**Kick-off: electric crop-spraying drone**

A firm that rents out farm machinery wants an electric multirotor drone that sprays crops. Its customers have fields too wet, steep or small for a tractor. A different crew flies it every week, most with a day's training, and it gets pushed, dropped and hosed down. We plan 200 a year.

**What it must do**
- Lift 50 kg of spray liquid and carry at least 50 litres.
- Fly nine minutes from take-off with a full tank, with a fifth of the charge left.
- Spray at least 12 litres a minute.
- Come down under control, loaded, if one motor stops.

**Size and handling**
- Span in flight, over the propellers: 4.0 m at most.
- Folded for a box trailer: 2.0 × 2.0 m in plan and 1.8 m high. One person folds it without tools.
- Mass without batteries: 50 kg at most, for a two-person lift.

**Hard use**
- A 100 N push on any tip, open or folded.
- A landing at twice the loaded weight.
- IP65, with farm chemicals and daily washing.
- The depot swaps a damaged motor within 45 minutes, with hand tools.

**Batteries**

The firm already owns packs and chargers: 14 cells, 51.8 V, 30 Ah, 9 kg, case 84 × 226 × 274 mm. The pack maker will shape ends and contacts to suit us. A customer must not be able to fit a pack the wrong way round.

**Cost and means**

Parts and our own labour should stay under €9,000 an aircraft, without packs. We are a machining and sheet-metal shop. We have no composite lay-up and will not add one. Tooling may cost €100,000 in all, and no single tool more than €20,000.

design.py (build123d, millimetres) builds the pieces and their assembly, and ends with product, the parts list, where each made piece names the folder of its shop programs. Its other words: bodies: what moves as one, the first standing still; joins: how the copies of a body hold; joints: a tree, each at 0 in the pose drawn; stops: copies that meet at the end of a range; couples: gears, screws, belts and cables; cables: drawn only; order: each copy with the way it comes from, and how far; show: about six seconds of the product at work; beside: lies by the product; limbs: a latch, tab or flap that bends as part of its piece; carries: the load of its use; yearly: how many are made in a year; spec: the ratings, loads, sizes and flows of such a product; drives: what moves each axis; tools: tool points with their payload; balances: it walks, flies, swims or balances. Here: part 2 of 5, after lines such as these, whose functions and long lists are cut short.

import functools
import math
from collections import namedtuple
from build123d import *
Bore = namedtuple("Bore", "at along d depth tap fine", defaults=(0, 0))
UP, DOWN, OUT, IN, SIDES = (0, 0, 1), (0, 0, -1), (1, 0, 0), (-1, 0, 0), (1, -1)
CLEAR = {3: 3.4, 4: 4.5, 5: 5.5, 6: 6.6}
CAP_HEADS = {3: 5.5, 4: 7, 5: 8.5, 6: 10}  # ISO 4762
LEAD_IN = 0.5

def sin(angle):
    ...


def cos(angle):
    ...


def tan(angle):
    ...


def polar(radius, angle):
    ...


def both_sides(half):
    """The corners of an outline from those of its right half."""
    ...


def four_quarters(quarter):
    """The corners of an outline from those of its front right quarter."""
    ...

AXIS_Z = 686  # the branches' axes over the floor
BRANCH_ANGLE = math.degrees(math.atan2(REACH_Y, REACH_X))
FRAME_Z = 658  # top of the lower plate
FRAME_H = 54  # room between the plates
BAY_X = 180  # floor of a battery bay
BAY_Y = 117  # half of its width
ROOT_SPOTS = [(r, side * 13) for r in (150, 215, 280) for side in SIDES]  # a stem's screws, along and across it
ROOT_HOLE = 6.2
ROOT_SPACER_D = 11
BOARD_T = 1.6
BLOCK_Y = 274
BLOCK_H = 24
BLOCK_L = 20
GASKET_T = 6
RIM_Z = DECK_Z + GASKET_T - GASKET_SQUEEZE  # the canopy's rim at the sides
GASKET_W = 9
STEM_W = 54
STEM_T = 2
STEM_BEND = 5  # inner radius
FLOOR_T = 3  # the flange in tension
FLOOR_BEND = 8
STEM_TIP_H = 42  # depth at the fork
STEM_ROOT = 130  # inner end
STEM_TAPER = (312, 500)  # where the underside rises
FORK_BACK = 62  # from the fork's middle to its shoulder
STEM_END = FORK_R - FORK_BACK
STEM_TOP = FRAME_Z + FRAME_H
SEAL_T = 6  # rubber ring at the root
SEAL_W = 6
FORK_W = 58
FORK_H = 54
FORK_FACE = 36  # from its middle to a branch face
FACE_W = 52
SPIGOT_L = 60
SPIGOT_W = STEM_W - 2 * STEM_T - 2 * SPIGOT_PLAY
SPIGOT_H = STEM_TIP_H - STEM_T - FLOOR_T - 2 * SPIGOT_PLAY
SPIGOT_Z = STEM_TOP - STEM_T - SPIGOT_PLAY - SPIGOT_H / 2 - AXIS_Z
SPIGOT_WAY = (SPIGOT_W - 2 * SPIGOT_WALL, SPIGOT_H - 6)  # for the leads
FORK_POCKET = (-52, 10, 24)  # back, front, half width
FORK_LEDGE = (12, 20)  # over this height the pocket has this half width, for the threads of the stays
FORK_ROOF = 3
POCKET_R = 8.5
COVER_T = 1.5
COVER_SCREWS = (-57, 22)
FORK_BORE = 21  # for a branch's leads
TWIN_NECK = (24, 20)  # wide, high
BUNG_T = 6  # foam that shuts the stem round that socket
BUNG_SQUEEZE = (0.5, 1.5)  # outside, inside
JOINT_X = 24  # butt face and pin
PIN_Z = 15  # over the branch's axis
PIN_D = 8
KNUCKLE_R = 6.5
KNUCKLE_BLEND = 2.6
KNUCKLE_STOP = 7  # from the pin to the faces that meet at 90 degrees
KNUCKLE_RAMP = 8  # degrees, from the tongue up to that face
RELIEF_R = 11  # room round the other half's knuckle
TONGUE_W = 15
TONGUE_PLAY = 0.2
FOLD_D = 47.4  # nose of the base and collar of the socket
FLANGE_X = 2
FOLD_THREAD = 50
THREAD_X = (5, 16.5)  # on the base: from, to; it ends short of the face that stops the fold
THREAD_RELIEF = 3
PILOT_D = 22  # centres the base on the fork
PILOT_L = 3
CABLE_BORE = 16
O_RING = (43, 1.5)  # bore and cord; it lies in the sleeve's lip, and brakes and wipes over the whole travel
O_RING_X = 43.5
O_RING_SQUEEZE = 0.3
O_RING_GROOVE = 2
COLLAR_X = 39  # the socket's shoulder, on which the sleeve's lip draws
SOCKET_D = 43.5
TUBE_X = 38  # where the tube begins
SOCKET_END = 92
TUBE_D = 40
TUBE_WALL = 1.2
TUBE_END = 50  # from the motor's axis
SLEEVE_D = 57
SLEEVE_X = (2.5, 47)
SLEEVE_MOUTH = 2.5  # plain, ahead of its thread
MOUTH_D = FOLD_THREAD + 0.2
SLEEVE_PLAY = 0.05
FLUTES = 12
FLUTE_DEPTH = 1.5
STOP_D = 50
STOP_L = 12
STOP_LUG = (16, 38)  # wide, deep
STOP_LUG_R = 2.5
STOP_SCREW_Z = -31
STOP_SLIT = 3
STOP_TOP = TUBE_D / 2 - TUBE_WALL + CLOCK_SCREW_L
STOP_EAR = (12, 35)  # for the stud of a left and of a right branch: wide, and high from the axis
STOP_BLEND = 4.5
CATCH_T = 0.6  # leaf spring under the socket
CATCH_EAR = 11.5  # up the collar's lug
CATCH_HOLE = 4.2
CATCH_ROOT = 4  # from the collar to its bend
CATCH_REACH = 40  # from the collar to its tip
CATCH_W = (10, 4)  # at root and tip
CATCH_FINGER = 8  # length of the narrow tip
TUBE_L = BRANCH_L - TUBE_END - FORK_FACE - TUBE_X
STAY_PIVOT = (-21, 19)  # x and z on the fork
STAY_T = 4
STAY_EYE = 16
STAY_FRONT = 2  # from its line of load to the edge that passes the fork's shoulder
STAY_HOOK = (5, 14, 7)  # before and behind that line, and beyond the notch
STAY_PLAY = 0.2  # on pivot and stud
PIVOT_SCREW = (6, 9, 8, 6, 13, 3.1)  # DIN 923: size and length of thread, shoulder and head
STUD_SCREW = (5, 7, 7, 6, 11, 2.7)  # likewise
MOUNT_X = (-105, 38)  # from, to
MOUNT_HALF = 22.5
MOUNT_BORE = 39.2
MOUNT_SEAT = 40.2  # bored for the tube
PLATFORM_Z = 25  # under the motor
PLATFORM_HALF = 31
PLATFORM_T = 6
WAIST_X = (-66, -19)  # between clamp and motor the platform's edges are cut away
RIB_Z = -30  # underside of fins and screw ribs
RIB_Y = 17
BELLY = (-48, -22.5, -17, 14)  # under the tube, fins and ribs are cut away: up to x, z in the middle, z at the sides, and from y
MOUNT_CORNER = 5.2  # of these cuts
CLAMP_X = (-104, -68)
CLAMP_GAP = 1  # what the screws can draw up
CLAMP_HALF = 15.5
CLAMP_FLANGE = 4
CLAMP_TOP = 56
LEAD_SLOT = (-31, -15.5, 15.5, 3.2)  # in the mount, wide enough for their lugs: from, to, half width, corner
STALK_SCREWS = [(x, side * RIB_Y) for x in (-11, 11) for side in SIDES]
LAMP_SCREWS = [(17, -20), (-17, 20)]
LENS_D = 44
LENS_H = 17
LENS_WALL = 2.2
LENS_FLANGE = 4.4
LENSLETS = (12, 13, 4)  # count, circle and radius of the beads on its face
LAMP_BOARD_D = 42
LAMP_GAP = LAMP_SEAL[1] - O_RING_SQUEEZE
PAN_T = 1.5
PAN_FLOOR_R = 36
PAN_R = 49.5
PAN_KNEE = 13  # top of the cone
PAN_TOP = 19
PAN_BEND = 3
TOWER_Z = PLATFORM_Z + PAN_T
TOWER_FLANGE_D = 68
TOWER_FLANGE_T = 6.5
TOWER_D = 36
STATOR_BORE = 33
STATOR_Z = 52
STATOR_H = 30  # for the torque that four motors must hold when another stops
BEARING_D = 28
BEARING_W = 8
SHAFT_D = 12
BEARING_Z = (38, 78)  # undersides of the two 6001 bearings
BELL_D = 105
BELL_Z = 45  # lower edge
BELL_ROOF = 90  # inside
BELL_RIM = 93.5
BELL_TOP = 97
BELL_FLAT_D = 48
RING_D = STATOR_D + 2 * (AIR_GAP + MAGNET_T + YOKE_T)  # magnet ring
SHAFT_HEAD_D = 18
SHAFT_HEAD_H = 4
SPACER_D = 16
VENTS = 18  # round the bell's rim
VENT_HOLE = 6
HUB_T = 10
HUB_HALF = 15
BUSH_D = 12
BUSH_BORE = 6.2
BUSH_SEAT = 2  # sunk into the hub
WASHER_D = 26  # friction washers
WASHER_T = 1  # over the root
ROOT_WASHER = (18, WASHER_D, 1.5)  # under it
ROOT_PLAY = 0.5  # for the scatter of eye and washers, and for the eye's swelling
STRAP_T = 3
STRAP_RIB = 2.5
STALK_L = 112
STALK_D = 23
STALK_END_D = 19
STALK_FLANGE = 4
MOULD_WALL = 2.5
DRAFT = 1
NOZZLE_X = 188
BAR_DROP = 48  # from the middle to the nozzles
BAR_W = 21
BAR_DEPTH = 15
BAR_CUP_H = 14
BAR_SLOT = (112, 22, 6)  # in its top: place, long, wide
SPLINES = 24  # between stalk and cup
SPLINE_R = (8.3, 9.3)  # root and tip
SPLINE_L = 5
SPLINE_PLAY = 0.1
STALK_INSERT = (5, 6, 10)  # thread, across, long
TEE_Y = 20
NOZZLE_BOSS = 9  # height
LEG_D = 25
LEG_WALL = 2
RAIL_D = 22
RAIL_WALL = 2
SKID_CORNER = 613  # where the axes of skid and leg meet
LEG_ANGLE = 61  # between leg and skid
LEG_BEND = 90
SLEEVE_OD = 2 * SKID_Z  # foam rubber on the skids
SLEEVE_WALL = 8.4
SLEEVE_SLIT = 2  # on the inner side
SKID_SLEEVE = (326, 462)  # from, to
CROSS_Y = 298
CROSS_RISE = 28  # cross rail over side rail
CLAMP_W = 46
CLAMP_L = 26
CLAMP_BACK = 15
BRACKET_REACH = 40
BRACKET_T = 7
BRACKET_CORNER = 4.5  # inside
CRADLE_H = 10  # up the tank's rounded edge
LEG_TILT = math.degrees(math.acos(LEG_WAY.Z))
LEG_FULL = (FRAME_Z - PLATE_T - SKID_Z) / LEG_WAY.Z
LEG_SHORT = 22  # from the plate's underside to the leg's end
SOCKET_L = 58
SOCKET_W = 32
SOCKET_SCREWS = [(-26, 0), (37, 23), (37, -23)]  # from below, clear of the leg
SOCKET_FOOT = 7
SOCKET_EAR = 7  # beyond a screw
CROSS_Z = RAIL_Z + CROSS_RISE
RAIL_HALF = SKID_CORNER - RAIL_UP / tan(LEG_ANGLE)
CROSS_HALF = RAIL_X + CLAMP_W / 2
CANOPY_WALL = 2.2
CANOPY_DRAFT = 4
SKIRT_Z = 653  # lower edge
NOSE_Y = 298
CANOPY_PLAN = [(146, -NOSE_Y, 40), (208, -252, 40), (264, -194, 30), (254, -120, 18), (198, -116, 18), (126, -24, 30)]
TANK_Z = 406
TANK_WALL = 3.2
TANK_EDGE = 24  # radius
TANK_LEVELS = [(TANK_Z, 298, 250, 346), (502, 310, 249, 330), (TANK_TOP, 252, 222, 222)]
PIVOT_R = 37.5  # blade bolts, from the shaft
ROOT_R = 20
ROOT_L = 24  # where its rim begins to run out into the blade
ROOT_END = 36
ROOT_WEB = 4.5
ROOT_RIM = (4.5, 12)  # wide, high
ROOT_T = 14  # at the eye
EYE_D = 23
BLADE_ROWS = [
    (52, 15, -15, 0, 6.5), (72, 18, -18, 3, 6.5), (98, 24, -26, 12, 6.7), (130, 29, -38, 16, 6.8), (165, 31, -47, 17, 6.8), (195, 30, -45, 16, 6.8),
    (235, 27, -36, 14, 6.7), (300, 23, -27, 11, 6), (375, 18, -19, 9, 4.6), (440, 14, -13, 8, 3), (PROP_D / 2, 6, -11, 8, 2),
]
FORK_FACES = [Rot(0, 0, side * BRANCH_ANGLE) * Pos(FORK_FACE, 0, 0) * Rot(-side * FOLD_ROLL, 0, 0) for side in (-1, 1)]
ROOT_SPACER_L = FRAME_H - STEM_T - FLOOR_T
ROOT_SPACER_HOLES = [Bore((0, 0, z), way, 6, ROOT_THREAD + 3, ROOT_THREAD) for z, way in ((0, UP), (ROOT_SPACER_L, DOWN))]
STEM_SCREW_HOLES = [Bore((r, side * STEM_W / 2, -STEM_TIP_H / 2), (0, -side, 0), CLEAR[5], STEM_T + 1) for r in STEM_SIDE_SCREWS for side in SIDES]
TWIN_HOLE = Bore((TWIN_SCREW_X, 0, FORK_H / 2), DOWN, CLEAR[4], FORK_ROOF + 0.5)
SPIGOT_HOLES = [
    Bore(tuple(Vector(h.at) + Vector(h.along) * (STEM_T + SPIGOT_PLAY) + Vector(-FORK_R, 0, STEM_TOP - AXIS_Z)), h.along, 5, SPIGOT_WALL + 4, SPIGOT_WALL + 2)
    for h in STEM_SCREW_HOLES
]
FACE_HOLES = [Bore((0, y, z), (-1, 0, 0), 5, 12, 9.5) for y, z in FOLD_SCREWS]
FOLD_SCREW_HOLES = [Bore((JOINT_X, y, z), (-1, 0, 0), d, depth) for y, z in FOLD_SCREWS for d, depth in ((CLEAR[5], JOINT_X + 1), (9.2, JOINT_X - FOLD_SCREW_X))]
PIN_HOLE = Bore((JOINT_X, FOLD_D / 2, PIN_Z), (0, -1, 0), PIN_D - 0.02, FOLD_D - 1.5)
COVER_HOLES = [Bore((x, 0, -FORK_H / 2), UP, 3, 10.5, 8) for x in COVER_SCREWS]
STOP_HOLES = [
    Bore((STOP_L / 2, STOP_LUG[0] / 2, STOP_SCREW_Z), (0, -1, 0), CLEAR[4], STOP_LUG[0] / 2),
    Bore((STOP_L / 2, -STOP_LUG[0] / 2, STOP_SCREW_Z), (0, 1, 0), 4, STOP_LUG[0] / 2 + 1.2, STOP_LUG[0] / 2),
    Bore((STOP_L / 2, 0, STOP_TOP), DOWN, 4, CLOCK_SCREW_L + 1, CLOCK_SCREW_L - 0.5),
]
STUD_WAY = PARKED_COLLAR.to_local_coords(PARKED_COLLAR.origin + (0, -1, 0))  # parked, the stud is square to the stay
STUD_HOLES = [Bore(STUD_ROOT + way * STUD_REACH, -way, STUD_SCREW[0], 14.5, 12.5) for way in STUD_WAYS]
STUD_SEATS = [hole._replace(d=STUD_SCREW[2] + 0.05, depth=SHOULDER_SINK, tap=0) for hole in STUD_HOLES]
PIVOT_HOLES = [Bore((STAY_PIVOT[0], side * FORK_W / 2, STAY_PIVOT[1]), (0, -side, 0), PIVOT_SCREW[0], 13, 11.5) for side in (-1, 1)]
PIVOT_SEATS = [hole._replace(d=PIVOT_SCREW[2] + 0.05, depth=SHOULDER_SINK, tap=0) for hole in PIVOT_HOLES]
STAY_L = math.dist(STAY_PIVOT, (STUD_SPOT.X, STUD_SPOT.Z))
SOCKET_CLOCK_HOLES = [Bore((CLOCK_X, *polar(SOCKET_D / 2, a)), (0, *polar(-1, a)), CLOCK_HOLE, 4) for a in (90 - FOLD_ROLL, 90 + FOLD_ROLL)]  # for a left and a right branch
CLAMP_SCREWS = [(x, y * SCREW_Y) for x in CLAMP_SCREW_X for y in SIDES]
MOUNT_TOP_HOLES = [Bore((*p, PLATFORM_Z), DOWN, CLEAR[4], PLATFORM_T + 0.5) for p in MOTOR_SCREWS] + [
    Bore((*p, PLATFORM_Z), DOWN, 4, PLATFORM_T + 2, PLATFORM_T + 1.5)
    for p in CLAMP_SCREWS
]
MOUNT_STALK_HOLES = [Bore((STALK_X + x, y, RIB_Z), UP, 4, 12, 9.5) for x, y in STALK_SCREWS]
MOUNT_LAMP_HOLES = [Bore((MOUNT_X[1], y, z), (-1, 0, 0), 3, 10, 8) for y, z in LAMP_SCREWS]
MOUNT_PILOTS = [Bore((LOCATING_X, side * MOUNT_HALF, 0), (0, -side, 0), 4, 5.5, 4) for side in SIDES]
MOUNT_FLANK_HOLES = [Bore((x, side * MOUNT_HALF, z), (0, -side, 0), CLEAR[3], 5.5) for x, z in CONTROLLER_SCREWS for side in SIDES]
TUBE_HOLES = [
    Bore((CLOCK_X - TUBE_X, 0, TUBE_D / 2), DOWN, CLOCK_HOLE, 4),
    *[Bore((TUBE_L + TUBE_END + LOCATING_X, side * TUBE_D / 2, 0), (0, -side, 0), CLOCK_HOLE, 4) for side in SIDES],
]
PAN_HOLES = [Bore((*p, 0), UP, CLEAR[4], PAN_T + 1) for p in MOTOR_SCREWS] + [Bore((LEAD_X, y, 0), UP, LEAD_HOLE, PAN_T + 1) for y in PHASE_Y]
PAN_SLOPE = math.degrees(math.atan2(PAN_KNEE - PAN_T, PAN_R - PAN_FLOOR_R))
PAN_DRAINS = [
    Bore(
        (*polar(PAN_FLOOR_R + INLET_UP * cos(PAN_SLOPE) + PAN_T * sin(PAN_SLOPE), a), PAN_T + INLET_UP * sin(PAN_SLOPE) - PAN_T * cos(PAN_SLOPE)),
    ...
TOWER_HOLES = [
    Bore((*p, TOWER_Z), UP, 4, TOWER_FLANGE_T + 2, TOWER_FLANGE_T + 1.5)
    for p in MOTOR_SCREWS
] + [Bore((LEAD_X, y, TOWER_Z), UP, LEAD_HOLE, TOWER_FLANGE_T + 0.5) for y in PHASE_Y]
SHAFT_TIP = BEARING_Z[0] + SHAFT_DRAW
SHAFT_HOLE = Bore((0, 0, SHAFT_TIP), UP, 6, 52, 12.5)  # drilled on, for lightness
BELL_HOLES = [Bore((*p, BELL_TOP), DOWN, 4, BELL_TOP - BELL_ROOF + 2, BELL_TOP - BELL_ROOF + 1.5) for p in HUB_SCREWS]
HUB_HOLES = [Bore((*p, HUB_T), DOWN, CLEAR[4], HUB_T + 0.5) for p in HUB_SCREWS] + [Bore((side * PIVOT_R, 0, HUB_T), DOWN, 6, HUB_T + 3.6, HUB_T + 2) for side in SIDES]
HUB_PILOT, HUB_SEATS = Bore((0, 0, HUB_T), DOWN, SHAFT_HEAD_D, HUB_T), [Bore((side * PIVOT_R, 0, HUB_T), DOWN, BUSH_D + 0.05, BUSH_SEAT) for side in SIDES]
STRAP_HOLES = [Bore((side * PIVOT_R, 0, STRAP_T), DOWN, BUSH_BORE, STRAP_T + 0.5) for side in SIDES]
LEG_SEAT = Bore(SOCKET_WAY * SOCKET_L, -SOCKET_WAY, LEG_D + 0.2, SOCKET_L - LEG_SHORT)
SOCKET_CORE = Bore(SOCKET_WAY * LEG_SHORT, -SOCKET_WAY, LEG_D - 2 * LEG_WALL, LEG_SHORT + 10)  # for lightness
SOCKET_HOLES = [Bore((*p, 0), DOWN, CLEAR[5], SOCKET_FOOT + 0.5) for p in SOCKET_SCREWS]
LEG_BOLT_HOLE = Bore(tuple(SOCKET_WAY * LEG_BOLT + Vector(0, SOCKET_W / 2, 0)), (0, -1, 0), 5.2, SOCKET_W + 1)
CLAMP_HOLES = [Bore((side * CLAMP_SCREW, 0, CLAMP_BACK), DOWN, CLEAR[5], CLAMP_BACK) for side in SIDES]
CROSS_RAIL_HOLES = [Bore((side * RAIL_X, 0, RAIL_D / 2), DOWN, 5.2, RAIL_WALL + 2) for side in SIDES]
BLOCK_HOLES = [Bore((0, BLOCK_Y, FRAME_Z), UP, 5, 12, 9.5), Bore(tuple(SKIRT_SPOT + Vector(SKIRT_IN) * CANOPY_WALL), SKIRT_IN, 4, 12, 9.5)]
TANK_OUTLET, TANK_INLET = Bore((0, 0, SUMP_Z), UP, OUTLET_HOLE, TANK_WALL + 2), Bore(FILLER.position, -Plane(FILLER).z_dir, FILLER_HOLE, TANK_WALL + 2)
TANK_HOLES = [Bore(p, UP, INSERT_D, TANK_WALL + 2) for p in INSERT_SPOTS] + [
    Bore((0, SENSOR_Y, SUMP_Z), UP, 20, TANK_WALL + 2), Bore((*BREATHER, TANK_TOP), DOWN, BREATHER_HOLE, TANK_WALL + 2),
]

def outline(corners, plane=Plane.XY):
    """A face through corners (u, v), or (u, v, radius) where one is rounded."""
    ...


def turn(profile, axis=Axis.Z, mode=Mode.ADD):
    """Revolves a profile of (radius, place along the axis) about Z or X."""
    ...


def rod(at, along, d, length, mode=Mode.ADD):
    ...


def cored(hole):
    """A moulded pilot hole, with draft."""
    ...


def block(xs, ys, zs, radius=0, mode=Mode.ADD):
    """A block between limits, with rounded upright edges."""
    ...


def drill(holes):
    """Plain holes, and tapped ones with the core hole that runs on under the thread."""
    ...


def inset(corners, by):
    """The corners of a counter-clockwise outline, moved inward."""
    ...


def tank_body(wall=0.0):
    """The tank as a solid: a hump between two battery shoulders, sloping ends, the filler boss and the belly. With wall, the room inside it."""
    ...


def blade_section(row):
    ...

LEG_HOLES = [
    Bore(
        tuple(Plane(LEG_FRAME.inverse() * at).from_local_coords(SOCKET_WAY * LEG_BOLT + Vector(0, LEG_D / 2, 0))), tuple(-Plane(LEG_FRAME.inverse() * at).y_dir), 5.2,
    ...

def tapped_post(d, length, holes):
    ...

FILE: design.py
def make_canopy_gasket():
    """A foam strip under the rim, where the canopy's notch stands on the deck."""
    rim = inset(four_quarters(CANOPY_PLAN), (RIM_Z - SKIRT_Z) * tan(CANOPY_DRAFT) + CANOPY_WALL / 2)
    with BuildPart() as gasket:
        extrude(outline(inset(rim, -GASKET_W / 2)), GASKET_T)
        extrude(outline(inset(rim, GASKET_W / 2)), GASKET_T, mode=Mode.SUBTRACT)
        block((0, BAY_X - 7), (-BAY_Y, BAY_Y), (0, GASKET_T), mode=Mode.INTERSECT)
    return gasket.part


def block_side():
    face = [(NOSE_Y - CANOPY_WALL / cos(CANOPY_DRAFT) - (z - SKIRT_Z) * tan(CANOPY_DRAFT), z, 1) for z in (FRAME_Z, FRAME_Z + BLOCK_H)]
    return outline([(BLOCK_Y - 6, FRAME_Z, 1), *face, (BLOCK_Y + 2, FRAME_Z + BLOCK_H, 1), (BLOCK_Y - 6, FRAME_Z + BLOCK_H - 8, 1)], Plane.YZ)


def make_canopy_block():
    with BuildPart() as post:
        extrude(block_side(), BLOCK_L / 2, both=True)
        drill(BLOCK_HOLES)
    return post.part


# Arms
STEM_UNDERSIDE = [(STEM_ROOT, -FRAME_H), (STEM_TAPER[0], -FRAME_H), (STEM_TAPER[1], -STEM_TIP_H), (STEM_END, -STEM_TIP_H)]


def make_stem_channel():
    half, t = STEM_W / 2, STEM_T
    with BuildPart() as channel:
        extrude(
            outline(both_sides([(half - t, -t, STEM_BEND), (half - t, -FRAME_H), (half, -FRAME_H), (half, 0, STEM_BEND + t)]), Plane.YZ.offset(STEM_ROOT)),
            STEM_END - STEM_ROOT,
        )
        extrude(outline([*STEM_UNDERSIDE, (STEM_END, 1), (STEM_ROOT, 1)], Plane.XZ), STEM_W, both=True, mode=Mode.INTERSECT)
        drill([Bore((*p, 0), DOWN, ROOT_HOLE, t) for p in ROOT_SPOTS] + STEM_SCREW_HOLES)
    return channel.part


STEM_KINK = math.degrees(math.atan2(FRAME_H - STEM_TIP_H, STEM_TAPER[1] - STEM_TAPER[0]))


def make_stem_floor():
    """It is welded in while it is screwed to the spacers, so that they set the stem's depth."""
    a, b, c, d = STEM_UNDERSIDE
    t, shift = FLOOR_T, FLOOR_T * tan(STEM_KINK / 2)
    side = [
        a, (*b, FLOOR_BEND + t), (*c, FLOOR_BEND), d, (d[0], d[1] + t), (c[0] - shift, c[1] + t, FLOOR_BEND + t), (b[0] - shift, b[1] + t, FLOOR_BEND), (a[0], a[1] + t),
    ]
    with BuildPart() as floor:
        extrude(outline(side, Plane.XZ), STEM_W / 2 - STEM_T, both=True)
        drill([Bore((*p, -FRAME_H), UP, ROOT_HOLE, t) for p in ROOT_SPOTS])
    return floor.part


def make_stem_spacer():
    """It stands inside the stem, so that each screw clamps a plate and a wall of the stem on its end."""
    return tapped_post(ROOT_SPACER_D, ROOT_SPACER_L, ROOT_SPACER_HOLES)


def make_stem_bung():
    outside, inside = BUNG_SQUEEZE
    with BuildPart() as bung:
        with BuildSketch():
            RectangleRounded(*(size + 2 * outside for size in SPIGOT_WAY), POCKET_R + outside)
            RectangleRounded(*(size - 2 * inside for size in TWIN_NECK), 3, mode=Mode.SUBTRACT)
        extrude(amount=BUNG_T)
    return bung.part


def make_root_seal():
    with BuildPart() as seal:
        block((-STEM_W / 2 - SEAL_W, STEM_W / 2 + SEAL_W), (-FRAME_H / 2 - SEAL_W, FRAME_H / 2 + SEAL_W), (0, SEAL_T), SEAL_W)
        extrude(outline(both_sides([(STEM_W / 2, -FRAME_H / 2), (STEM_W / 2, FRAME_H / 2, STEM_BEND + STEM_T)])), SEAL_T, mode=Mode.SUBTRACT)
    return seal.part


FACE_INNER, FACE_OUTER = (tuple(Vector(FORK_FACE, side * FACE_W / 2).rotate(Axis.Z, BRANCH_ANGLE))[:2] for side in (-1, 1))
FORK_HALF = [(-FORK_BACK, FORK_W / 2), (FACE_OUTER[0] - (FACE_OUTER[1] - FORK_W / 2) / tan(BRANCH_ANGLE), FORK_W / 2, 20), FACE_OUTER, FACE_INNER]
FORK_PLAN = FORK_HALF + [(x, -y, *r) for x, y, *r in reversed(FORK_HALF)]


def make_fork():
    """Its spigot goes into the stem; the branches are plugged in in the pocket, which is open below."""
    (back, front, half), (ledge, narrow) = FORK_POCKET, FORK_LEDGE
    with BuildPart() as fork:
        extrude(outline(FORK_PLAN), FORK_H / 2, both=True)
        with BuildSketch(Plane.YZ.offset(-FORK_BACK)):
            with Locations((0, SPIGOT_Z)):
                RectangleRounded(SPIGOT_W, SPIGOT_H, STEM_BEND)
        extrude(amount=-SPIGOT_L)
        chamfer(fork.edges().group_by(Axis.X)[0], LEAD_IN)
        with BuildSketch(Plane.YZ.offset(back + POCKET_R)):
            with Locations((0, SPIGOT_Z)):
                RectangleRounded(*SPIGOT_WAY, POCKET_R)
        extrude(amount=-FORK_BACK - SPIGOT_L, mode=Mode.SUBTRACT)
        block((back, front), (-half, half), (-FORK_H / 2, ledge), POCKET_R, Mode.SUBTRACT)
        block((back, front), (-narrow, narrow), (ledge, FORK_H / 2 - FORK_ROOF), POCKET_R, Mode.SUBTRACT)
        for face in map(Plane, FORK_FACES):
            holes = [*FACE_HOLES, Bore((0, 0, 0), (-1, 0, 0), PILOT_D, PILOT_L + 0.5), Bore((0, 0, 0), (-1, 0, 0), FORK_BORE, FORK_FACE)]
            drill([h._replace(at=face.from_local_coords(h.at), along=-face.x_dir) for h in holes])
        drill([*SPIGOT_HOLES, *COVER_HOLES, TWIN_HOLE, *PIVOT_HOLES, *PIVOT_SEATS])
    return fork.part


def make_fork_cover():
    with BuildPart() as cover:
        extrude(outline([(y, -x, r) for x, y, r in both_sides([(FORK_W / 2 - 2, 1 - FORK_BACK, 4), (FORK_W / 2 - 2, FORK_POCKET[1] + 3, 8), (6, COVER_SCREWS[1] + 8, 4)])]), COVER_T)
        drill([Bore((x, 0, 0), UP, CLEAR[3], COVER_T) for x in COVER_SCREWS])
    return cover.part


SLOT_X = JOINT_X - KNUCKLE_STOP


def knuckle_side(way):
    """A fold half seen along its pin: butt face, knuckle and the face that stops it at 90 degrees. way: 1 for the base, -1 for the socket."""
    far, back, between = SLEEVE_D / 2, JOINT_X - way * SOCKET_END, KNUCKLE_R + KNUCKLE_BLEND
    reach = math.sqrt(between**2 - KNUCKLE_BLEND**2)
    spot = lambda r, a: Vector(JOINT_X + way * r * cos(a), 0, PIN_Z + r * sin(a))
    low = spot(KNUCKLE_R, math.degrees(math.atan2(KNUCKLE_BLEND, reach)) - 90)
    if way > 0:
        crest = math.degrees(math.acos((KNUCKLE_BLEND - KNUCKLE_STOP) / between))
        high, stop = spot(KNUCKLE_R, crest), Vector(SLOT_X, 0, spot(between, crest).Z)
        neck, top = Edge.make_tangent_arc(stop, Vector(DOWN), high), [(SLOT_X, 0, far), (back, 0, far)]
    else:
        high, flat = spot(KNUCKLE_R, 90 - KNUCKLE_RAMP), PIN_Z + KNUCKLE_STOP
        stop = Vector(high.X + (flat - high.Z) / tan(KNUCKLE_RAMP), 0, flat)
        neck, top = Edge.make_line(high, stop), [(COLLAR_X + KNUCKLE_BLEND, 0, flat), (back, 0, far)]
    edges = [
        Edge.make_tangent_arc(spot(reach, -90), Vector(UP), low), Edge.make_three_point_arc(low, spot(KNUCKLE_R, 0), high), neck,
        *Wire.make_polygon([stop, *top, (back, 0, -far), (JOINT_X, 0, -far), spot(reach, -90)], close=False).edges(),
    ]
    return Face(Wire(edges))


BASE_PROFILE = [
    (PILOT_D / 2 - 0.03 - LEAD_IN, -PILOT_L), (PILOT_D / 2 - 0.03, LEAD_IN - PILOT_L), (PILOT_D / 2 - 0.03, 0), (FACE_W / 2, 0), (FACE_W / 2, FLANGE_X),
    (FOLD_D / 2, FLANGE_X), (FOLD_D / 2, THREAD_X[0]), (FOLD_THREAD / 2, THREAD_X[0]), (FOLD_THREAD / 2, THREAD_X[1] - (FOLD_THREAD - FOLD_D) / 2),
    (FOLD_D / 2, THREAD_X[1]), (FOLD_D / 2, JOINT_X + KNUCKLE_STOP),
]


def make_fold_base():
    """Its knuckles stand on a solid barrel, whose upper face stops the socket at 90 degrees."""
    with BuildPart() as base:
        turn([(CABLE_BORE / 2, -PILOT_L), *BASE_PROFILE, (CABLE_BORE / 2, BASE_PROFILE[-1][1])], Axis.X)  # M50 x 2
        extrude(knuckle_side(1), SLEEVE_D, both=True, mode=Mode.INTERSECT)
        block((SLOT_X, COLLAR_X), (-TONGUE_W / 2 - TONGUE_PLAY, TONGUE_W / 2 + TONGUE_PLAY), (0, FOLD_THREAD), mode=Mode.SUBTRACT)
        drill([*FOLD_SCREW_HOLES, PIN_HOLE])
    return base.part


SOCKET_PROFILE = [(FOLD_D / 2, SLOT_X), (FOLD_D / 2, COLLAR_X), (SOCKET_D / 2, COLLAR_X), (SOCKET_D / 2, SOCKET_END - LEAD_IN), (SOCKET_D / 2 - LEAD_IN, SOCKET_END)]
SOCKET_BORE = [(TUBE_D / 2 + 0.08 + LEAD_IN, SOCKET_END), (TUBE_D / 2 + 0.08, SOCKET_END - LEAD_IN), (TUBE_D / 2 + 0.08, TUBE_X), (CABLE_BORE / 2, TUBE_X)]


def make_fold_socket():
    with BuildPart() as socket:
        turn([(CABLE_BORE / 2, SOCKET_PROFILE[0][1]), *SOCKET_PROFILE, *SOCKET_BORE], Axis.X)
        extrude(knuckle_side(-1), SLEEVE_D, both=True, mode=Mode.INTERSECT)
        drill([Bore((JOINT_X, side * TONGUE_W / 2, PIN_Z), (0, side, 0), 2 * RELIEF_R, FOLD_D) for side in SIDES])
        drill([Bore((JOINT_X, FOLD_D / 2, PIN_Z), (0, -1, 0), PIN_D + 0.05, FOLD_D), *SOCKET_CLOCK_HOLES])
    return socket.part


FLUTE_R, FLUTE_HALF = SLEEVE_D / 2 - FLUTE_DEPTH, 60 / FLUTES
SLEEVE_SECTION = [  # each flute has a square flank, which the catch holds against loosening, and a sloping one, over which it clicks
    (*polar(r, (k + 0.5) * 360 / FLUTES + part * FLUTE_HALF), corner)
    for k in range(FLUTES) for part, r, corner in ((-1, SLEEVE_D / 2, 0.3), (-1, FLUTE_R, 0.3), (1, FLUTE_R, 1), (2, SLEEVE_D / 2, 1.5))
]
SLEEVE_THREAD_X = (SLEEVE_X[0] + SLEEVE_MOUTH, THREAD_X[1])
SLEEVE_ENTRY = [(MOUTH_D / 2 + LEAD_IN, SLEEVE_X[0]), (MOUTH_D / 2, SLEEVE_X[0] + LEAD_IN), (MOUTH_D / 2, SLEEVE_THREAD_X[0])]
SLEEVE_LIP = [
    (FOLD_D / 2 + SLEEVE_PLAY, THREAD_X[1] + THREAD_RELIEF), (FOLD_D / 2 + SLEEVE_PLAY, COLLAR_X), (SOCKET_D / 2 + SLEEVE_PLAY + LEAD_IN, COLLAR_X),
    (SOCKET_D / 2 + SLEEVE_PLAY, COLLAR_X + LEAD_IN), (SOCKET_D / 2 + SLEEVE_PLAY, SLEEVE_X[1]),
]
SLEEVE_GROOVES = [(MOUTH_D / 2, THREAD_X[1], THREAD_RELIEF), (SOCKET_D / 2 + O_RING[1] - O_RING_SQUEEZE, O_RING_X - O_RING_GROOVE / 2, O_RING_GROOVE)]  # radius, from, wide


def make_lock_sleeve():
    """A union nut. It slides over the hinge and screws onto the base until its lip draws the butt faces tight; then it is the tie that carries the flight moment."""
    threaded = [(FOLD_THREAD / 2, SLEEVE_THREAD_X[0]), (FOLD_THREAD / 2, SLEEVE_LIP[0][1])]
    with BuildPart() as sleeve:
        extrude(outline(SLEEVE_SECTION, Plane.YZ.offset(SLEEVE_X[0])), SLEEVE_X[1] - SLEEVE_X[0])
        turn([(0, SLEEVE_X[0]), *SLEEVE_ENTRY, *threaded, *SLEEVE_LIP, (0, SLEEVE_X[1])], Axis.X, Mode.SUBTRACT)  # M50 x 2
        for r, x, wide in SLEEVE_GROOVES:
            rod((x, 0, 0), (1, 0, 0), 2 * r, wide, Mode.SUBTRACT)
    return sleeve.part


def stop_collar_side():
    (wide, deep), (ear, high), lean = STOP_LUG, STOP_EAR, math.degrees(math.atan2(-STUD_WAY.Y, STUD_WAY.Z))
    corner = lambda up, across, radius=0: (up * sin(lean) + across * cos(lean), up * cos(lean) - across * sin(lean), radius)
    crown = [corner(0, ear / 2), corner(high, ear / 2, 1), corner(high, -ear / 2, 1), (STOP_TOP * tan(lean) - ear / 2 / cos(lean), STOP_TOP, STOP_BLEND)]
    with BuildSketch(Plane.YZ) as side:
        Circle(STOP_D / 2)
        with Locations((0, -deep / 2)):
            RectangleRounded(wide, deep, STOP_LUG_R)
        add(outline(both_sides(crown)))
        fillet([v for v in side.vertices() if abs(math.hypot(v.X, v.Y) - STOP_D / 2) < 0.01 and abs(v.X) < STOP_D / 2 - 1], STOP_BLEND)
    return side.sketch


def make_stop_collar():
    """The screw in its top reaches through socket and tube: it sets the motor's axis upright, and keeps the tube in. The inner ear carries the stud for the stay."""
    with BuildPart() as collar:
        extrude(stop_collar_side(), STOP_L)
        rod((0, 0, 0), (1, 0, 0), SOCKET_D, STOP_L, Mode.SUBTRACT)
        block((0, STOP_L), (-STOP_SLIT / 2, STOP_SLIT / 2), (0, -STOP_D), mode=Mode.SUBTRACT)
        for hole in STUD_HOLES:
            rod(hole.at, -hole.along, 2 * STOP_L, STOP_L, Mode.SUBTRACT)
        drill([*STOP_HOLES, *STUD_HOLES, *STUD_SEATS])
    return collar.part


STAY_BACK = STAY_PIVOT[1] - (STEM_TOP - AXIS_Z - STEM_TIP_H / 2) - CAP_HEADS[5] / 2  # stowed, this edge lies on the heads of the fork's screws


def make_park_stay():
    """Its notch is square to the line of load, so that no load lifts it off the stud."""
    eye, half, (front, back, beyond) = STAY_EYE / 2, (STUD_SCREW[2] + STAY_PLAY) / 2, STAY_HOOK
    tip, neck = STAY_L + half + beyond, STAY_L - 3 * beyond
    with BuildPart() as stay:
        with BuildSketch():
            add(outline([
                (-eye, eye, eye - 0.5), (-eye, -STAY_BACK, eye - 0.5), (neck + 3, -STAY_BACK, 8), (STAY_L - beyond, -back, 8), (tip, -back, 8), (tip, front, 3),
                (STAY_L + half, front, 2), (STAY_L + half, -half, half - 0.2), (STAY_L - half, -half, half - 0.2), (STAY_L - half, front, 2),
                (neck + beyond, front, 8), (neck, STAY_FRONT, 8), (1.5 * eye, STAY_FRONT, 4), (0.6 * eye, eye, 4),
            ]))
            Circle((PIVOT_SCREW[2] + STAY_PLAY) / 2, mode=Mode.SUBTRACT)
        extrude(amount=STAY_T / 2, both=True)
    return stay.part


CATCH_RISE = STOP_LUG[1] - FLUTE_R * cos(FLUTE_HALF)
CATCH_ANGLE, CATCH_L = math.degrees(math.atan2(CATCH_RISE, CATCH_REACH - CATCH_ROOT)), math.hypot(CATCH_RISE, CATCH_REACH - CATCH_ROOT)

def make_sleeve_catch():
    """Its ears sit on the collar's screw. Its tip lies in a flute as a pawl, and is lifted to let the sleeve be unscrewed."""
    (wide, deep), t, r, (root, tip) = STOP_LUG, CATCH_T, STOP_LUG_R, CATCH_W
    ears = both_sides([(wide / 2, -deep, r), (wide / 2, CATCH_EAR - deep), (wide / 2 + t, CATCH_EAR - deep), (wide / 2 + t, -deep - t, r + t)])
    end = (-CATCH_REACH, CATCH_RISE - deep)
    leaf = [
        (0, -deep), (-CATCH_ROOT, -deep, r), end, (end[0] - t * sin(CATCH_ANGLE), end[1] - t * cos(CATCH_ANGLE)),
        (-CATCH_ROOT - t * tan(CATCH_ANGLE / 2), -deep - t, r + t), (0, -deep - t),
    ]
    taper = [(0, root / 2), (-2 * CATCH_ROOT, root / 2), (CATCH_FINGER - CATCH_REACH, tip / 2), (-CATCH_REACH - 1, tip / 2)]
    with BuildPart() as catch:
        extrude(outline(leaf, Plane.XZ), root / 2, both=True)
        extrude(outline(taper + [(x, -y) for x, y in reversed(taper)]), -2 * deep, mode=Mode.INTERSECT)
        extrude(outline(ears, Plane.YZ), STOP_L)
        drill([Bore((STOP_L / 2, wide, STOP_SCREW_Z), (0, -1, 0), CATCH_HOLE, 2 * wide)])
    return catch.part


def pipe(d, wall, start, end):
    with BuildPart() as tube:
        with BuildSketch(Plane.YZ.offset(start)):
            Circle(d / 2)
            Circle(d / 2 - wall, mode=Mode.SUBTRACT)
        extrude(amount=end - start)
    return tube.part


def make_branch_tube():
    with BuildPart() as tube:
        add(pipe(TUBE_D, TUBE_WALL, 0, TUBE_L))
        drill(TUBE_HOLES)
    return tube.part


# Power units
FIN_ROOT = -MOUNT_HALF + 0.5
MOUNT_SECTION = both_sides([
    (1, RIB_Z + 1, 0.5), (1.3, FIN_ROOT - 0.5, 1), (5.8, FIN_ROOT, 1), (6.1, RIB_Z + 1, 0.5), (8.1, RIB_Z + 1, 0.5), (8.4, FIN_ROOT + 1.5, 1),
    (RIB_Y - 4.5, FIN_ROOT + 3, 1), (RIB_Y - 4.5, RIB_Z, 1), (RIB_Y + 4.5, RIB_Z, 1), (RIB_Y + 4.5, -12, 3), (MOUNT_HALF, -8, 3),
    (MOUNT_HALF, PLATFORM_Z - PLATFORM_T, 0.5), (PLATFORM_HALF, PLATFORM_Z - PLATFORM_T, 0.5), (PLATFORM_HALF, PLATFORM_Z, 1),
])
CLAMP_OPENING = (CLAMP_X[1] + 2, CLAMP_HALF + 0.5, 10, 3.2)


def make_motor_mount():
    """A finned profile: the tube is clamped in one end, the controller lies in the middle, the lamp shuts the other end."""
    (end, half, floor, corner), (belly, keel, bilge, flat) = CLAMP_OPENING, BELLY
    with BuildPart() as mount:
        extrude(outline(MOUNT_SECTION, Plane.YZ.offset(MOUNT_X[0])), MOUNT_X[1] - MOUNT_X[0])
        turn(
            [
                (0, MOUNT_X[0]), (MOUNT_SEAT / 2 + LEAD_IN, MOUNT_X[0]), (MOUNT_SEAT / 2, MOUNT_X[0] + LEAD_IN), (MOUNT_SEAT / 2, -TUBE_END), (MOUNT_BORE / 2, -TUBE_END),
                (MOUNT_BORE / 2, MOUNT_X[1]), (0, MOUNT_X[1]),
            ],
            Axis.X, Mode.SUBTRACT,
        )
        block((MOUNT_X[0] - 10, end), (-half, half), (floor, PLATFORM_Z), corner, Mode.SUBTRACT)
        block(LEAD_SLOT[:2], (-LEAD_SLOT[2], LEAD_SLOT[2]), (0, PLATFORM_Z), LEAD_SLOT[3], Mode.SUBTRACT)
        block((MOUNT_X[0], belly), (-MOUNT_HALF, MOUNT_HALF), (RIB_Z, keel), mode=Mode.SUBTRACT)
        for side in SIDES:
            block(WAIST_X, (side * MOUNT_HALF, side * 2 * MOUNT_HALF), (0, PLATFORM_Z), MOUNT_CORNER, Mode.SUBTRACT)
            block((MOUNT_X[0] - 10, belly), (side * flat, side * 2 * MOUNT_HALF), (keel, bilge), MOUNT_CORNER, Mode.SUBTRACT)
        drill([*MOUNT_TOP_HOLES, *MOUNT_STALK_HOLES, *MOUNT_LAMP_HOLES, *MOUNT_PILOTS, *MOUNT_FLANK_HOLES])
    return mount.part


CAP_Z = PLATFORM_Z + CLAMP_GAP
CAP_SECTION = both_sides([
    (CLAMP_HALF, 11, 0), (CLAMP_HALF, CAP_Z, 0.5), (PLATFORM_HALF, CAP_Z, 0.5), (PLATFORM_HALF, CAP_Z + CLAMP_FLANGE, 1), (CLAMP_HALF + 2, CAP_Z + CLAMP_FLANGE, 2),
    (CLAMP_HALF, CLAMP_TOP, 4),
])
CAP_POCKET = (3, 12.5, CLAMP_TOP - 3, 5.2)
CAP_HOLES = [Bore((*p, CAP_Z), UP, CLEAR[4], CLAMP_FLANGE + 0.5) for p in CLAMP_SCREWS]


def cap_side():
    with BuildSketch(Plane.YZ.offset(CLAMP_X[0])) as side:
        add(outline(CAP_SECTION))
        Circle(TUBE_D / 2, mode=Mode.SUBTRACT)
    return side.sketch


def make_tube_clamp():
    """Four screws draw it down onto the tube; it is hollow from below."""
    wall, half, roof, corner = CAP_POCKET
    with BuildPart() as cap:
        extrude(cap_side(), CLAMP_X[1] - CLAMP_X[0])
        block((CLAMP_X[0] + wall, CLAMP_X[1] - wall), (-half, half), (0, roof), corner, Mode.SUBTRACT)
        drill(CAP_HOLES)
    return cap.part


PAN_INSIDE = [(BEARING_D / 2, PAN_T), (PAN_FLOOR_R, PAN_T, PAN_BEND), (PAN_R, PAN_KNEE, PAN_BEND), (PAN_R, PAN_TOP)]


def make_motor_pan():
    outside = [
        (BEARING_D / 2, 0), (PAN_FLOOR_R + PAN_T * tan(PAN_SLOPE / 2), 0, PAN_BEND + PAN_T),
        (PAN_R + PAN_T, PAN_KNEE - PAN_T * tan(45 - PAN_SLOPE / 2), PAN_BEND + PAN_T), (PAN_R + PAN_T, PAN_TOP),
    ]
    with BuildPart() as pan:
        turn(outside + PAN_INSIDE[::-1])
        drill(PAN_HOLES + PAN_DRAINS)
    return pan.part


TOWER_TOP, TOWER_WAIST, SEAT_R = BEARING_Z[1] + BEARING_W, BEARING_D / 2 - 1.5, BEARING_D / 2 - 0.005  # K7
TOWER_OUTSIDE = [
    (TOWER_FLANGE_D / 2, TOWER_Z), (TOWER_FLANGE_D / 2, TOWER_Z + TOWER_FLANGE_T), (TOWER_D / 2, TOWER_Z + TOWER_FLANGE_T), (TOWER_D / 2, STATOR_Z),
    (STATOR_BORE / 2 - 0.02, STATOR_Z), (STATOR_BORE / 2 - 0.02, TOWER_TOP - LEAD_IN), (STATOR_BORE / 2 - 0.02 - LEAD_IN, TOWER_TOP),
]
TOWER_UPPER = [(SEAT_R + LEAD_IN, TOWER_TOP), (SEAT_R, TOWER_TOP - LEAD_IN), (SEAT_R, BEARING_Z[1]), (TOWER_WAIST, BEARING_Z[1])]
TOWER_LOWER = [
    (BEARING_D / 2 + 0.3, TOWER_Z), (BEARING_D / 2 + 0.3, BEARING_Z[0] - 1), (SEAT_R, BEARING_Z[0]), (SEAT_R, BEARING_Z[0] + BEARING_W),
    (TOWER_WAIST, BEARING_Z[0] + BEARING_W),
]


def make_bearing_tower():
    with BuildPart() as tower:
        turn(TOWER_OUTSIDE + TOWER_UPPER + TOWER_LOWER[::-1])  # seats for two 6001 bearings
        drill(TOWER_HOLES)
    return tower.part


SHAFT_PROFILE = [
    (SHAFT_D / 2 - LEAD_IN, SHAFT_TIP), (SHAFT_D / 2 + 0.005, SHAFT_TIP + LEAD_IN), (SHAFT_D / 2 + 0.005, BELL_TOP), (SHAFT_HEAD_D / 2 - 0.02, BELL_TOP),
    (SHAFT_HEAD_D / 2 - 0.02, BELL_TOP + SHAFT_HEAD_H - LEAD_IN), (SHAFT_HEAD_D / 2 - 0.02 - LEAD_IN, BELL_TOP + SHAFT_HEAD_H),
]


def make_motor_shaft():
    """Its head holds the bell down against the lift, and centres the hub."""
    with BuildPart() as shaft:
        turn([(0, SHAFT_TIP), *SHAFT_PROFILE, (0, BELL_TOP + SHAFT_HEAD_H)])
        drill([SHAFT_HOLE])
    return shaft.part


def ring(bore, outside, height, z=0):
    with BuildPart() as part:
        turn([(bore / 2, z), (outside / 2, z), (outside / 2, z + height), (bore / 2, z + height)])
    return part.part


def make_shaft_spacer():
    return ring(SHAFT_D + 0.1, SPACER_D, BELL_ROOF - TOWER_TOP)


BEARING_GAP = BEARING_Z[1] - BEARING_Z[0] - BEARING_W


def make_bearing_spacer():
    """As long as the tower's waist, so that the shaft's screw puts no load on the balls."""
    return ring(SHAFT_D + 0.1, SPACER_D, BEARING_GAP)


RING_TOP = STATOR_Z + STATOR_H + 1
BELL_VENTS = [Bore((*polar(BELL_D / 2, k * 360 / VENTS), (RING_TOP + BELL_ROOF) / 2), (*polar(-1, k * 360 / VENTS), 0), VENT_HOLE, 4) for k in range(VENTS)]
BELL_OUTSIDE = [(BELL_FLAT_D / 2, BELL_TOP), (BELL_D / 2 - 1, BELL_RIM), (BELL_D / 2, BELL_RIM - 1), (BELL_D / 2, BELL_Z)]
BELL_INSIDE = [
    (RING_D / 2 + 0.03 + LEAD_IN, BELL_Z), (RING_D / 2 + 0.03, BELL_Z + LEAD_IN), (RING_D / 2 + 0.03, RING_TOP), (RING_D / 2 - 1, RING_TOP), (RING_D / 2 - 1, BELL_ROOF),
    (SHAFT_D / 2 - 0.015, BELL_ROOF),
]


def make_bell():
    """Turning, it draws air in through the pan and up between the windings, and throws it out of the vents. With its magnets and shaft it is balanced by dabs of epoxy."""
    with BuildPart() as bell:
        turn([(BELL_INSIDE[-1][0], BELL_TOP), *BELL_OUTSIDE, *BELL_INSIDE])
        drill(BELL_HOLES + BELL_VENTS)
    return bell.part


HUB_PLAN = four_quarters([(15, -21, 6), (23, -HUB_HALF, 8), (PIVOT_R + HUB_HALF, -HUB_HALF, HUB_HALF - 0.5)])
STRAP_PLAN = four_quarters([(19, -10, 12), (28, -WASHER_D / 2, 12), (PIVOT_R + WASHER_D / 2, -WASHER_D / 2, WASHER_D / 2 - 0.5)])
STRAP_RIB_PLAN = four_quarters([(PIVOT_R - 8, -5.5, 5)])


def make_prop_hub():
    with BuildPart() as hub:
        extrude(outline(HUB_PLAN), HUB_T)
        drill([*HUB_HOLES, HUB_PILOT, *HUB_SEATS])
    return hub.part


def make_prop_strap():
    with BuildPart() as strap:
        extrude(outline(STRAP_PLAN), STRAP_T)
        extrude(outline(STRAP_RIB_PLAN), STRAP_T + STRAP_RIB)
        drill(STRAP_HOLES)
    return strap.part


ROOT_Z = ROOT_WASHER[2] + ROOT_PLAY  # the root's underside, over the hub
BUSH_L = BUSH_SEAT + ROOT_Z + ROOT_T + WASHER_T


def make_blade_bush():
    return ring(BUSH_BORE, BUSH_D, BUSH_L)


def make_blade_ccw():
    """Blades are weighed and paired."""
    (rim, high), web = ROOT_RIM, ROOT_WEB / 2
    plan = lambda r, end, corner: [(-r, -r, r - 0.5), (end, -r, corner), (end, r, corner), (-r, r, r - 0.5)]
    with BuildPart() as blade:
        extrude(outline(plan(ROOT_R, ROOT_END, rim)), high / 2, both=True, taper=DRAFT)
        for side in SIDES:
            extrude(outline([(ROOT_L, side * high / 2), (ROOT_END, side * web), (ROOT_END, side * high / 2)], Plane.XZ), ROOT_R, both=True, mode=Mode.SUBTRACT)
            extrude(outline(plan(ROOT_R - rim, 2 * ROOT_END, 0), Plane.XY.offset(side * web)), side * high, taper=-DRAFT, mode=Mode.SUBTRACT)
            turn([(0, 0), (EYE_D / 2 + ROOT_T / 2 * tan(DRAFT), 0), (EYE_D / 2, side * ROOT_T / 2), (0, side * ROOT_T / 2)])
        loft([blade_section(row) for row in BLADE_ROWS])
        drill([Bore((0, 0, -ROOT_T / 2), UP, BUSH_D + 0.2, ROOT_T)])
    return blade.part


def make_blade_cw():
    with BuildPart() as blade:
        add(mirror(make_blade_ccw(), Plane.XZ, mode=Mode.PRIVATE))
    return blade.part


LENS_LEAN = LENS_H * tan(2 * DRAFT)
LENS_ROOM = [
    (0, 0), (LAMP_BOARD_D / 2 + 0.15, 0), (LAMP_BOARD_D / 2 + 0.15, LAMP_GAP + BOARD_T), (LENS_D / 2 - LENS_WALL, LAMP_GAP + BOARD_T),
    (LENS_D / 2 - LENS_WALL - LENS_LEAN, LENS_H - LENS_WALL - 1, 3), (0, LENS_H - LENS_WALL),
]


def make_lamp_lens():
    """A clear cup with a ring of beads that spread the light; its flange presses the lamp board onto an O-ring on the end of the mount."""
    count, circle, bead = LENSLETS
    with BuildPart() as lens:
        with BuildSketch():
            Circle(LENS_D / 2 + 2.5)
            SlotCenterPoint((0, 0), LAMP_SCREWS[0], 9)
        extrude(amount=LENS_FLANGE, taper=2 * DRAFT)
        turn([(0, 1), (LENS_D / 2, 1), (LENS_D / 2 - LENS_LEAN, LENS_H - 1, 3 + LENS_WALL), (0, LENS_H)])
        with Locations((0, 0, LENS_H + 0.3 - bead)), PolarLocations(circle, count):
            Sphere(bead, rotation=(0, 90, 0))
        turn(LENS_ROOM, mode=Mode.SUBTRACT)
        drill([Bore((*p, 0), UP, CLEAR[3], LENS_FLANGE) for p in LAMP_SCREWS])
    return lens.part


def make_lamp_board():
    with BuildPart() as board:
        rod((0, 0, 0), UP, LAMP_BOARD_D, BOARD_T)
    return board.part


# Spray gear
STALK_BOSS = (STALK_INSERT[1] / 2 + MOULD_WALL, STALK_INSERT[2] + 2)  # radius, high
STALK_CORNER = (STALK_SCREWS[-1][0] + 5.5, -RIB_Y - 5.5, 5)
STALK_ROOM = [
    (0, 0), (STALK_D / 2 - MOULD_WALL, 0), (STALK_END_D / 2 - MOULD_WALL + 0.1, SPLINE_L + 1.5 - STALK_L), (STALK_BOSS[0] + 0.15, SPLINE_L + 1.5 - STALK_L),
    (STALK_BOSS[0], STALK_BOSS[1] - STALK_L), (0, STALK_BOSS[1] - STALK_L),
]
SPLINE = [polar(SPLINE_R[tip], (k + part) * 360 / SPLINES) for k in range(SPLINES) for part, tip in ((-0.4, 0), (-0.1, 1), (0.1, 1), (0.4, 0))]


def splines(z, length, play=0.0, mode=Mode.ADD):
    loft([outline(inset(SPLINE, -play - up * tan(DRAFT)), Plane.XY.offset(z + up)) for up in (0, length)], ruled=True, mode=mode)


def make_stalk():
    """Its splined end keeps the bar from turning; a brass insert in it takes the screw that holds the bar up."""
    with BuildPart() as stalk:
        extrude(outline(four_quarters([STALK_CORNER])), -STALK_FLANGE, taper=2 * DRAFT)
        turn([(0, -1), (STALK_D / 2, -1), (STALK_END_D / 2, SPLINE_L - STALK_L), (0, SPLINE_L - STALK_L)])
        splines(-STALK_L, SPLINE_L)
        turn(STALK_ROOM, mode=Mode.SUBTRACT)
        drill([Bore((*p, 0), DOWN, CLEAR[4], STALK_FLANGE) for p in STALK_SCREWS])
        cored(Bore((0, 0, -STALK_L), UP, STALK_INSERT[1], STALK_BOSS[1]))
    return stalk.part


BAR_END, BAR_KNEE, BAR_CUP_R = NOZZLE_X + 12, NOZZLE_X - 14, STALK_END_D / 2 + 0.1
NOZZLE_HOLES = [Bore((side * NOZZLE_X, 0, -BAR_DROP), DOWN, 10.4, NOZZLE_BOSS) for side in SIDES]  # for an M10 x 1 stem and its nut
BAR_TOP = [(18, 0), (BAR_KNEE, -BAR_DROP), (BAR_END + 9, -BAR_DROP)]
BAR_RIM = [(16, -BAR_DEPTH - 2), (92, -38), (104, -48), (122, -54), (134, -51), (BAR_KNEE, -BAR_DROP - 11), (BAR_END + 9, -BAR_DROP - 11)]


def bar_body(wall=0.0):
    """The arched bar as a solid that runs on below its rim. With wall, the room inside it."""
    floor = -BAR_DROP - 20
    spread = -floor * tan(DRAFT)
    plan = four_quarters([(25, -BAR_W / 2 - spread), (BAR_END, 1.2 - BAR_W / 2, BAR_W / 2 - 2)])
    top = [(x, z - wall, 30) for x, z in BAR_TOP[:-1]] + [(BAR_END + 9, -BAR_DROP - wall)]
    with BuildPart() as body:
        loft([outline(inset(plan, wall + (z - floor) * tan(DRAFT)), Plane.XY.offset(z)) for z in (floor, 1)], ruled=True)
        extrude(outline(both_sides([*top, (BAR_END + 9, floor)]), Plane.XZ), BAR_W, both=True, mode=Mode.INTERSECT)
    return body.part


def under_bar_rim():
    with BuildPart() as under:
        extrude(outline(both_sides([*BAR_RIM, (BAR_END + 60, BAR_RIM[-1][1]), (BAR_END + 60, -120)]), Plane.XZ), 90, both=True)
    return under.part


def bar_room():
    """What the core forms: the two slots, the inside of the channel and the cup's underside, round the two nozzle bosses."""
    with BuildPart() as room:
        with BuildSketch(Plane.XY.offset(-BAR_DROP)), Locations([(side * BAR_SLOT[0], 0) for side in SIDES]):
            SlotOverall(*BAR_SLOT[1:])
        extrude(amount=BAR_DROP, taper=DRAFT)
        add(bar_body(), mode=Mode.INTERSECT)
        add(bar_body(MOULD_WALL))
        turn([(0, -BAR_DEPTH - 2), (BAR_CUP_R + 0.6, -BAR_DEPTH - 2), (BAR_CUP_R + 0.3, -MOULD_WALL), (0, -MOULD_WALL)])
        for side in SIDES:
            add(Solid.make_cone(7.6, 7.8, NOZZLE_BOSS, Plane((side * NOZZLE_X, 0, -BAR_DROP - NOZZLE_BOSS))), mode=Mode.SUBTRACT)
    return room.part


def make_spray_bar():
    """A channel, open below, with a splined cup for the stalk, a boss for the tee and a boss for each nozzle. It is lowered off the splines to be set."""
    cup, low = BAR_CUP_R, -BAR_DEPTH - 2
    with BuildPart() as bar:
        add(bar_body())
        turn([(0, low), (cup + MOULD_WALL + 0.6, low), (cup + MOULD_WALL, BAR_CUP_H), (0, BAR_CUP_H)])
        extrude(
            outline(
                [(-4.6, TEE_Y + 4.6, 3.4), (-4.6, TEE_Y - 3.5), (-1.3, TEE_Y - 5), (-1.3, 0), (1.3, 0), (1.3, TEE_Y - 5), (4.6, TEE_Y - 3.5), (4.6, TEE_Y + 4.6, 3.4)],
                Plane.XY.offset(low),
            ),
            -low - 1, taper=DRAFT,
        )
        add([bar_room(), under_bar_rim()], mode=Mode.SUBTRACT)
        turn([(0, SPLINE_L - LEAD_IN), (cup, SPLINE_L - LEAD_IN), (cup + 0.25, BAR_CUP_H), (0, BAR_CUP_H)], mode=Mode.SUBTRACT)
        splines(0, SPLINE_L - LEAD_IN, SPLINE_PLAY, Mode.SUBTRACT)
        drill([Bore((0, 0, 0), DOWN, CLEAR[5], MOULD_WALL)])
        for hole in [Bore((0, TEE_Y, -1), DOWN, 2.7, 14), *NOZZLE_HOLES]:
            cored(hole)
    return bar.part


def make_tank():
    with BuildPart() as tank:
        add(tank_body())
        add(tank_body(TANK_WALL), mode=Mode.SUBTRACT)
        drill([*TANK_HOLES, TANK_OUTLET, TANK_INLET])
    return tank.part


# Landing gear
LEG_L, SKID_HALF = LEG_FULL - LEG_SHORT, SKID_CORNER - LEG_BEND / tan(LEG_ANGLE / 2)


def make_landing_frame():
    """One tube: leg, skid, leg."""
    x, y = SKID_CORNER - LEG_L * cos(LEG_ANGLE), LEG_L * sin(LEG_ANGLE)
    with BuildPart() as frame:
        with BuildLine() as path:
            FilletPolyline((-x, y), (-SKID_CORNER, 0), (SKID_CORNER, 0), (x, y), radius=LEG_BEND)
        with BuildSketch(Plane((-x, y, 0), z_dir=(cos(LEG_ANGLE), sin(LEG_ANGLE), 0))):
            Circle(LEG_D / 2)
            Circle(LEG_D / 2 - LEG_WALL, mode=Mode.SUBTRACT)
        sweep(path=path.wire())
        drill(LEG_HOLES)
    return frame.part


RAIL_END = RAIL_HALF - 2
RAIL_COPES = [Bore((side * (RAIL_HALF + 14 * cos(LEG_ANGLE)), -14 * sin(LEG_ANGLE), 0), (-side * cos(LEG_ANGLE), sin(LEG_ANGLE), 0), LEG_D, 34) for side in SIDES]
RAIL_VENT = Bore((0, 0, -RAIL_D / 2), UP, 3, RAIL_WALL + 2)


def make_side_rail():
    """Both ends are coped to the legs."""
    with BuildPart() as rail:
        add(pipe(RAIL_D, RAIL_WALL, -RAIL_END, RAIL_END))
        drill([*RAIL_COPES, RAIL_VENT])
    return rail.part


def make_cross_rail():
    """It ties the two landing frames together; a screw in each crossing reaches through its wall."""
    with BuildPart() as rail:
        add(pipe(RAIL_D, RAIL_WALL, -CROSS_HALF, CROSS_HALF))
        drill(CROSS_RAIL_HOLES)
    return rail.part


SKID_SLEEVE_L = SKID_SLEEVE[1] - SKID_SLEEVE[0]


def make_skid_sleeve():
    """Slit, so that it is opened over the painted skid and glued, and can be renewed."""
    with BuildPart() as sleeve:
        add(pipe(SLEEVE_OD, SLEEVE_WALL, 0, SKID_SLEEVE_L))
        block((0, SKID_SLEEVE_L), (-SLEEVE_SLIT / 2, SLEEVE_SLIT / 2), (0, -SLEEVE_OD), mode=Mode.SUBTRACT)
    return sleeve.part


def socket_corner(along, across):
    return along * sin(LEG_TILT) + across * cos(LEG_TILT), across * sin(LEG_TILT) - along * cos(LEG_TILT)


(SOCKET_TAB, _), (SOCKET_TOE, SOCKET_HALF) = SOCKET_SCREWS[:2]
SOCKET_ENDS = (SOCKET_TAB - SOCKET_EAR, SOCKET_TOE + SOCKET_EAR)
SOCKET_SECTION = [
    (SOCKET_ENDS[0], 0), (SOCKET_ENDS[0], -SOCKET_FOOT), (SOCKET_FOOT * tan(LEG_TILT) - SOCKET_W / 2 / cos(LEG_TILT), -SOCKET_FOOT, 6.5),
    (*socket_corner(SOCKET_L, -SOCKET_W / 2), 1), (*socket_corner(SOCKET_L, SOCKET_W / 2), 1),
    (SOCKET_FOOT * tan(LEG_TILT) + SOCKET_W / 2 / cos(LEG_TILT), -SOCKET_FOOT, 6.5), (SOCKET_ENDS[1], -SOCKET_FOOT), (SOCKET_ENDS[1], 0),
]
SOCKET_SIDE = [
    (SOCKET_ENDS[0], SOCKET_W / 2, 6), (SOCKET_TOE - 3 * SOCKET_EAR, SOCKET_W / 2, 6.5), (SOCKET_TOE - SOCKET_EAR / 2, SOCKET_HALF + SOCKET_EAR, 6),
    (SOCKET_ENDS[1], SOCKET_HALF + SOCKET_EAR, 6),
]
SOCKET_PLAN = SOCKET_SIDE + [(u, -v, r) for u, v, r in reversed(SOCKET_SIDE)]


def make_leg_socket():
    """Its foot is screwed from below to nuts in the lower plate, so that a landing frame comes off with its two sockets."""
    with BuildPart() as socket:
        extrude(outline(SOCKET_SECTION, Plane.XZ), SOCKET_W / 2, both=True)
        block(SOCKET_ENDS, (-SOCKET_W, SOCKET_W), (-SOCKET_FOOT, 0), mode=Mode.SUBTRACT)
        extrude(outline(SOCKET_PLAN), -SOCKET_FOOT)
        drill([LEG_SEAT, SOCKET_CORE, LEG_BOLT_HOLE, *SOCKET_HOLES])
    return socket.part


def clamp_side(top, top_half):
    """The section of a rail clamp: a half-round seat, and a gap to the other half."""
    with BuildSketch(Plane.XZ) as side:
        add(outline(both_sides([(CLAMP_W / 2, CLAMP_GAP / 2, 1), (CLAMP_W / 2, min(top, CROSS_RISE), 2), *([(top_half, top, 3)] if top > CROSS_RISE else [])])))
        Circle(RAIL_D / 2, mode=Mode.SUBTRACT)
    return side.sketch


def make_clamp_half():
    with BuildPart() as half:
        extrude(clamp_side(CLAMP_BACK, CLAMP_W / 2), CLAMP_L / 2, both=True)
        drill(CLAMP_HOLES)
    return half.part


def bracket_side():
    (z0, nose, *_), (z1, belt, *_), _ = TANK_LEVELS
    edge, floor = CROSS_Y - nose + TANK_EDGE * tan(math.degrees(math.atan2(z1 - z0, belt - nose)) / 2), TANK_Z - CROSS_Z
    clamp = [(-CLAMP_W / 2, CLAMP_BACK - 3, 2), (-CLAMP_W / 2, CLAMP_GAP / 2, 1), (CLAMP_W / 2, CLAMP_GAP / 2, 1), (CLAMP_W / 2, CLAMP_BACK - BRACKET_T, BRACKET_CORNER)]
    tongue = [(BRACKET_REACH + 9, CLAMP_BACK - BRACKET_T, 1), (BRACKET_REACH + 9, CLAMP_BACK, 1), (edge + 5, CLAMP_BACK, BRACKET_CORNER), (edge + 1, floor)]
    with BuildSketch(Plane.XZ) as side:
        add(outline([*clamp, *tongue, (edge, floor), (edge, floor + CRADLE_H), (-2, floor + CRADLE_H, 1), (-8, CLAMP_BACK, BRACKET_CORNER)]))
        Circle(RAIL_D / 2, mode=Mode.SUBTRACT)
        with Locations((edge, floor + TANK_EDGE)):
            Circle(TANK_EDGE, mode=Mode.SUBTRACT)
    return side.sketch
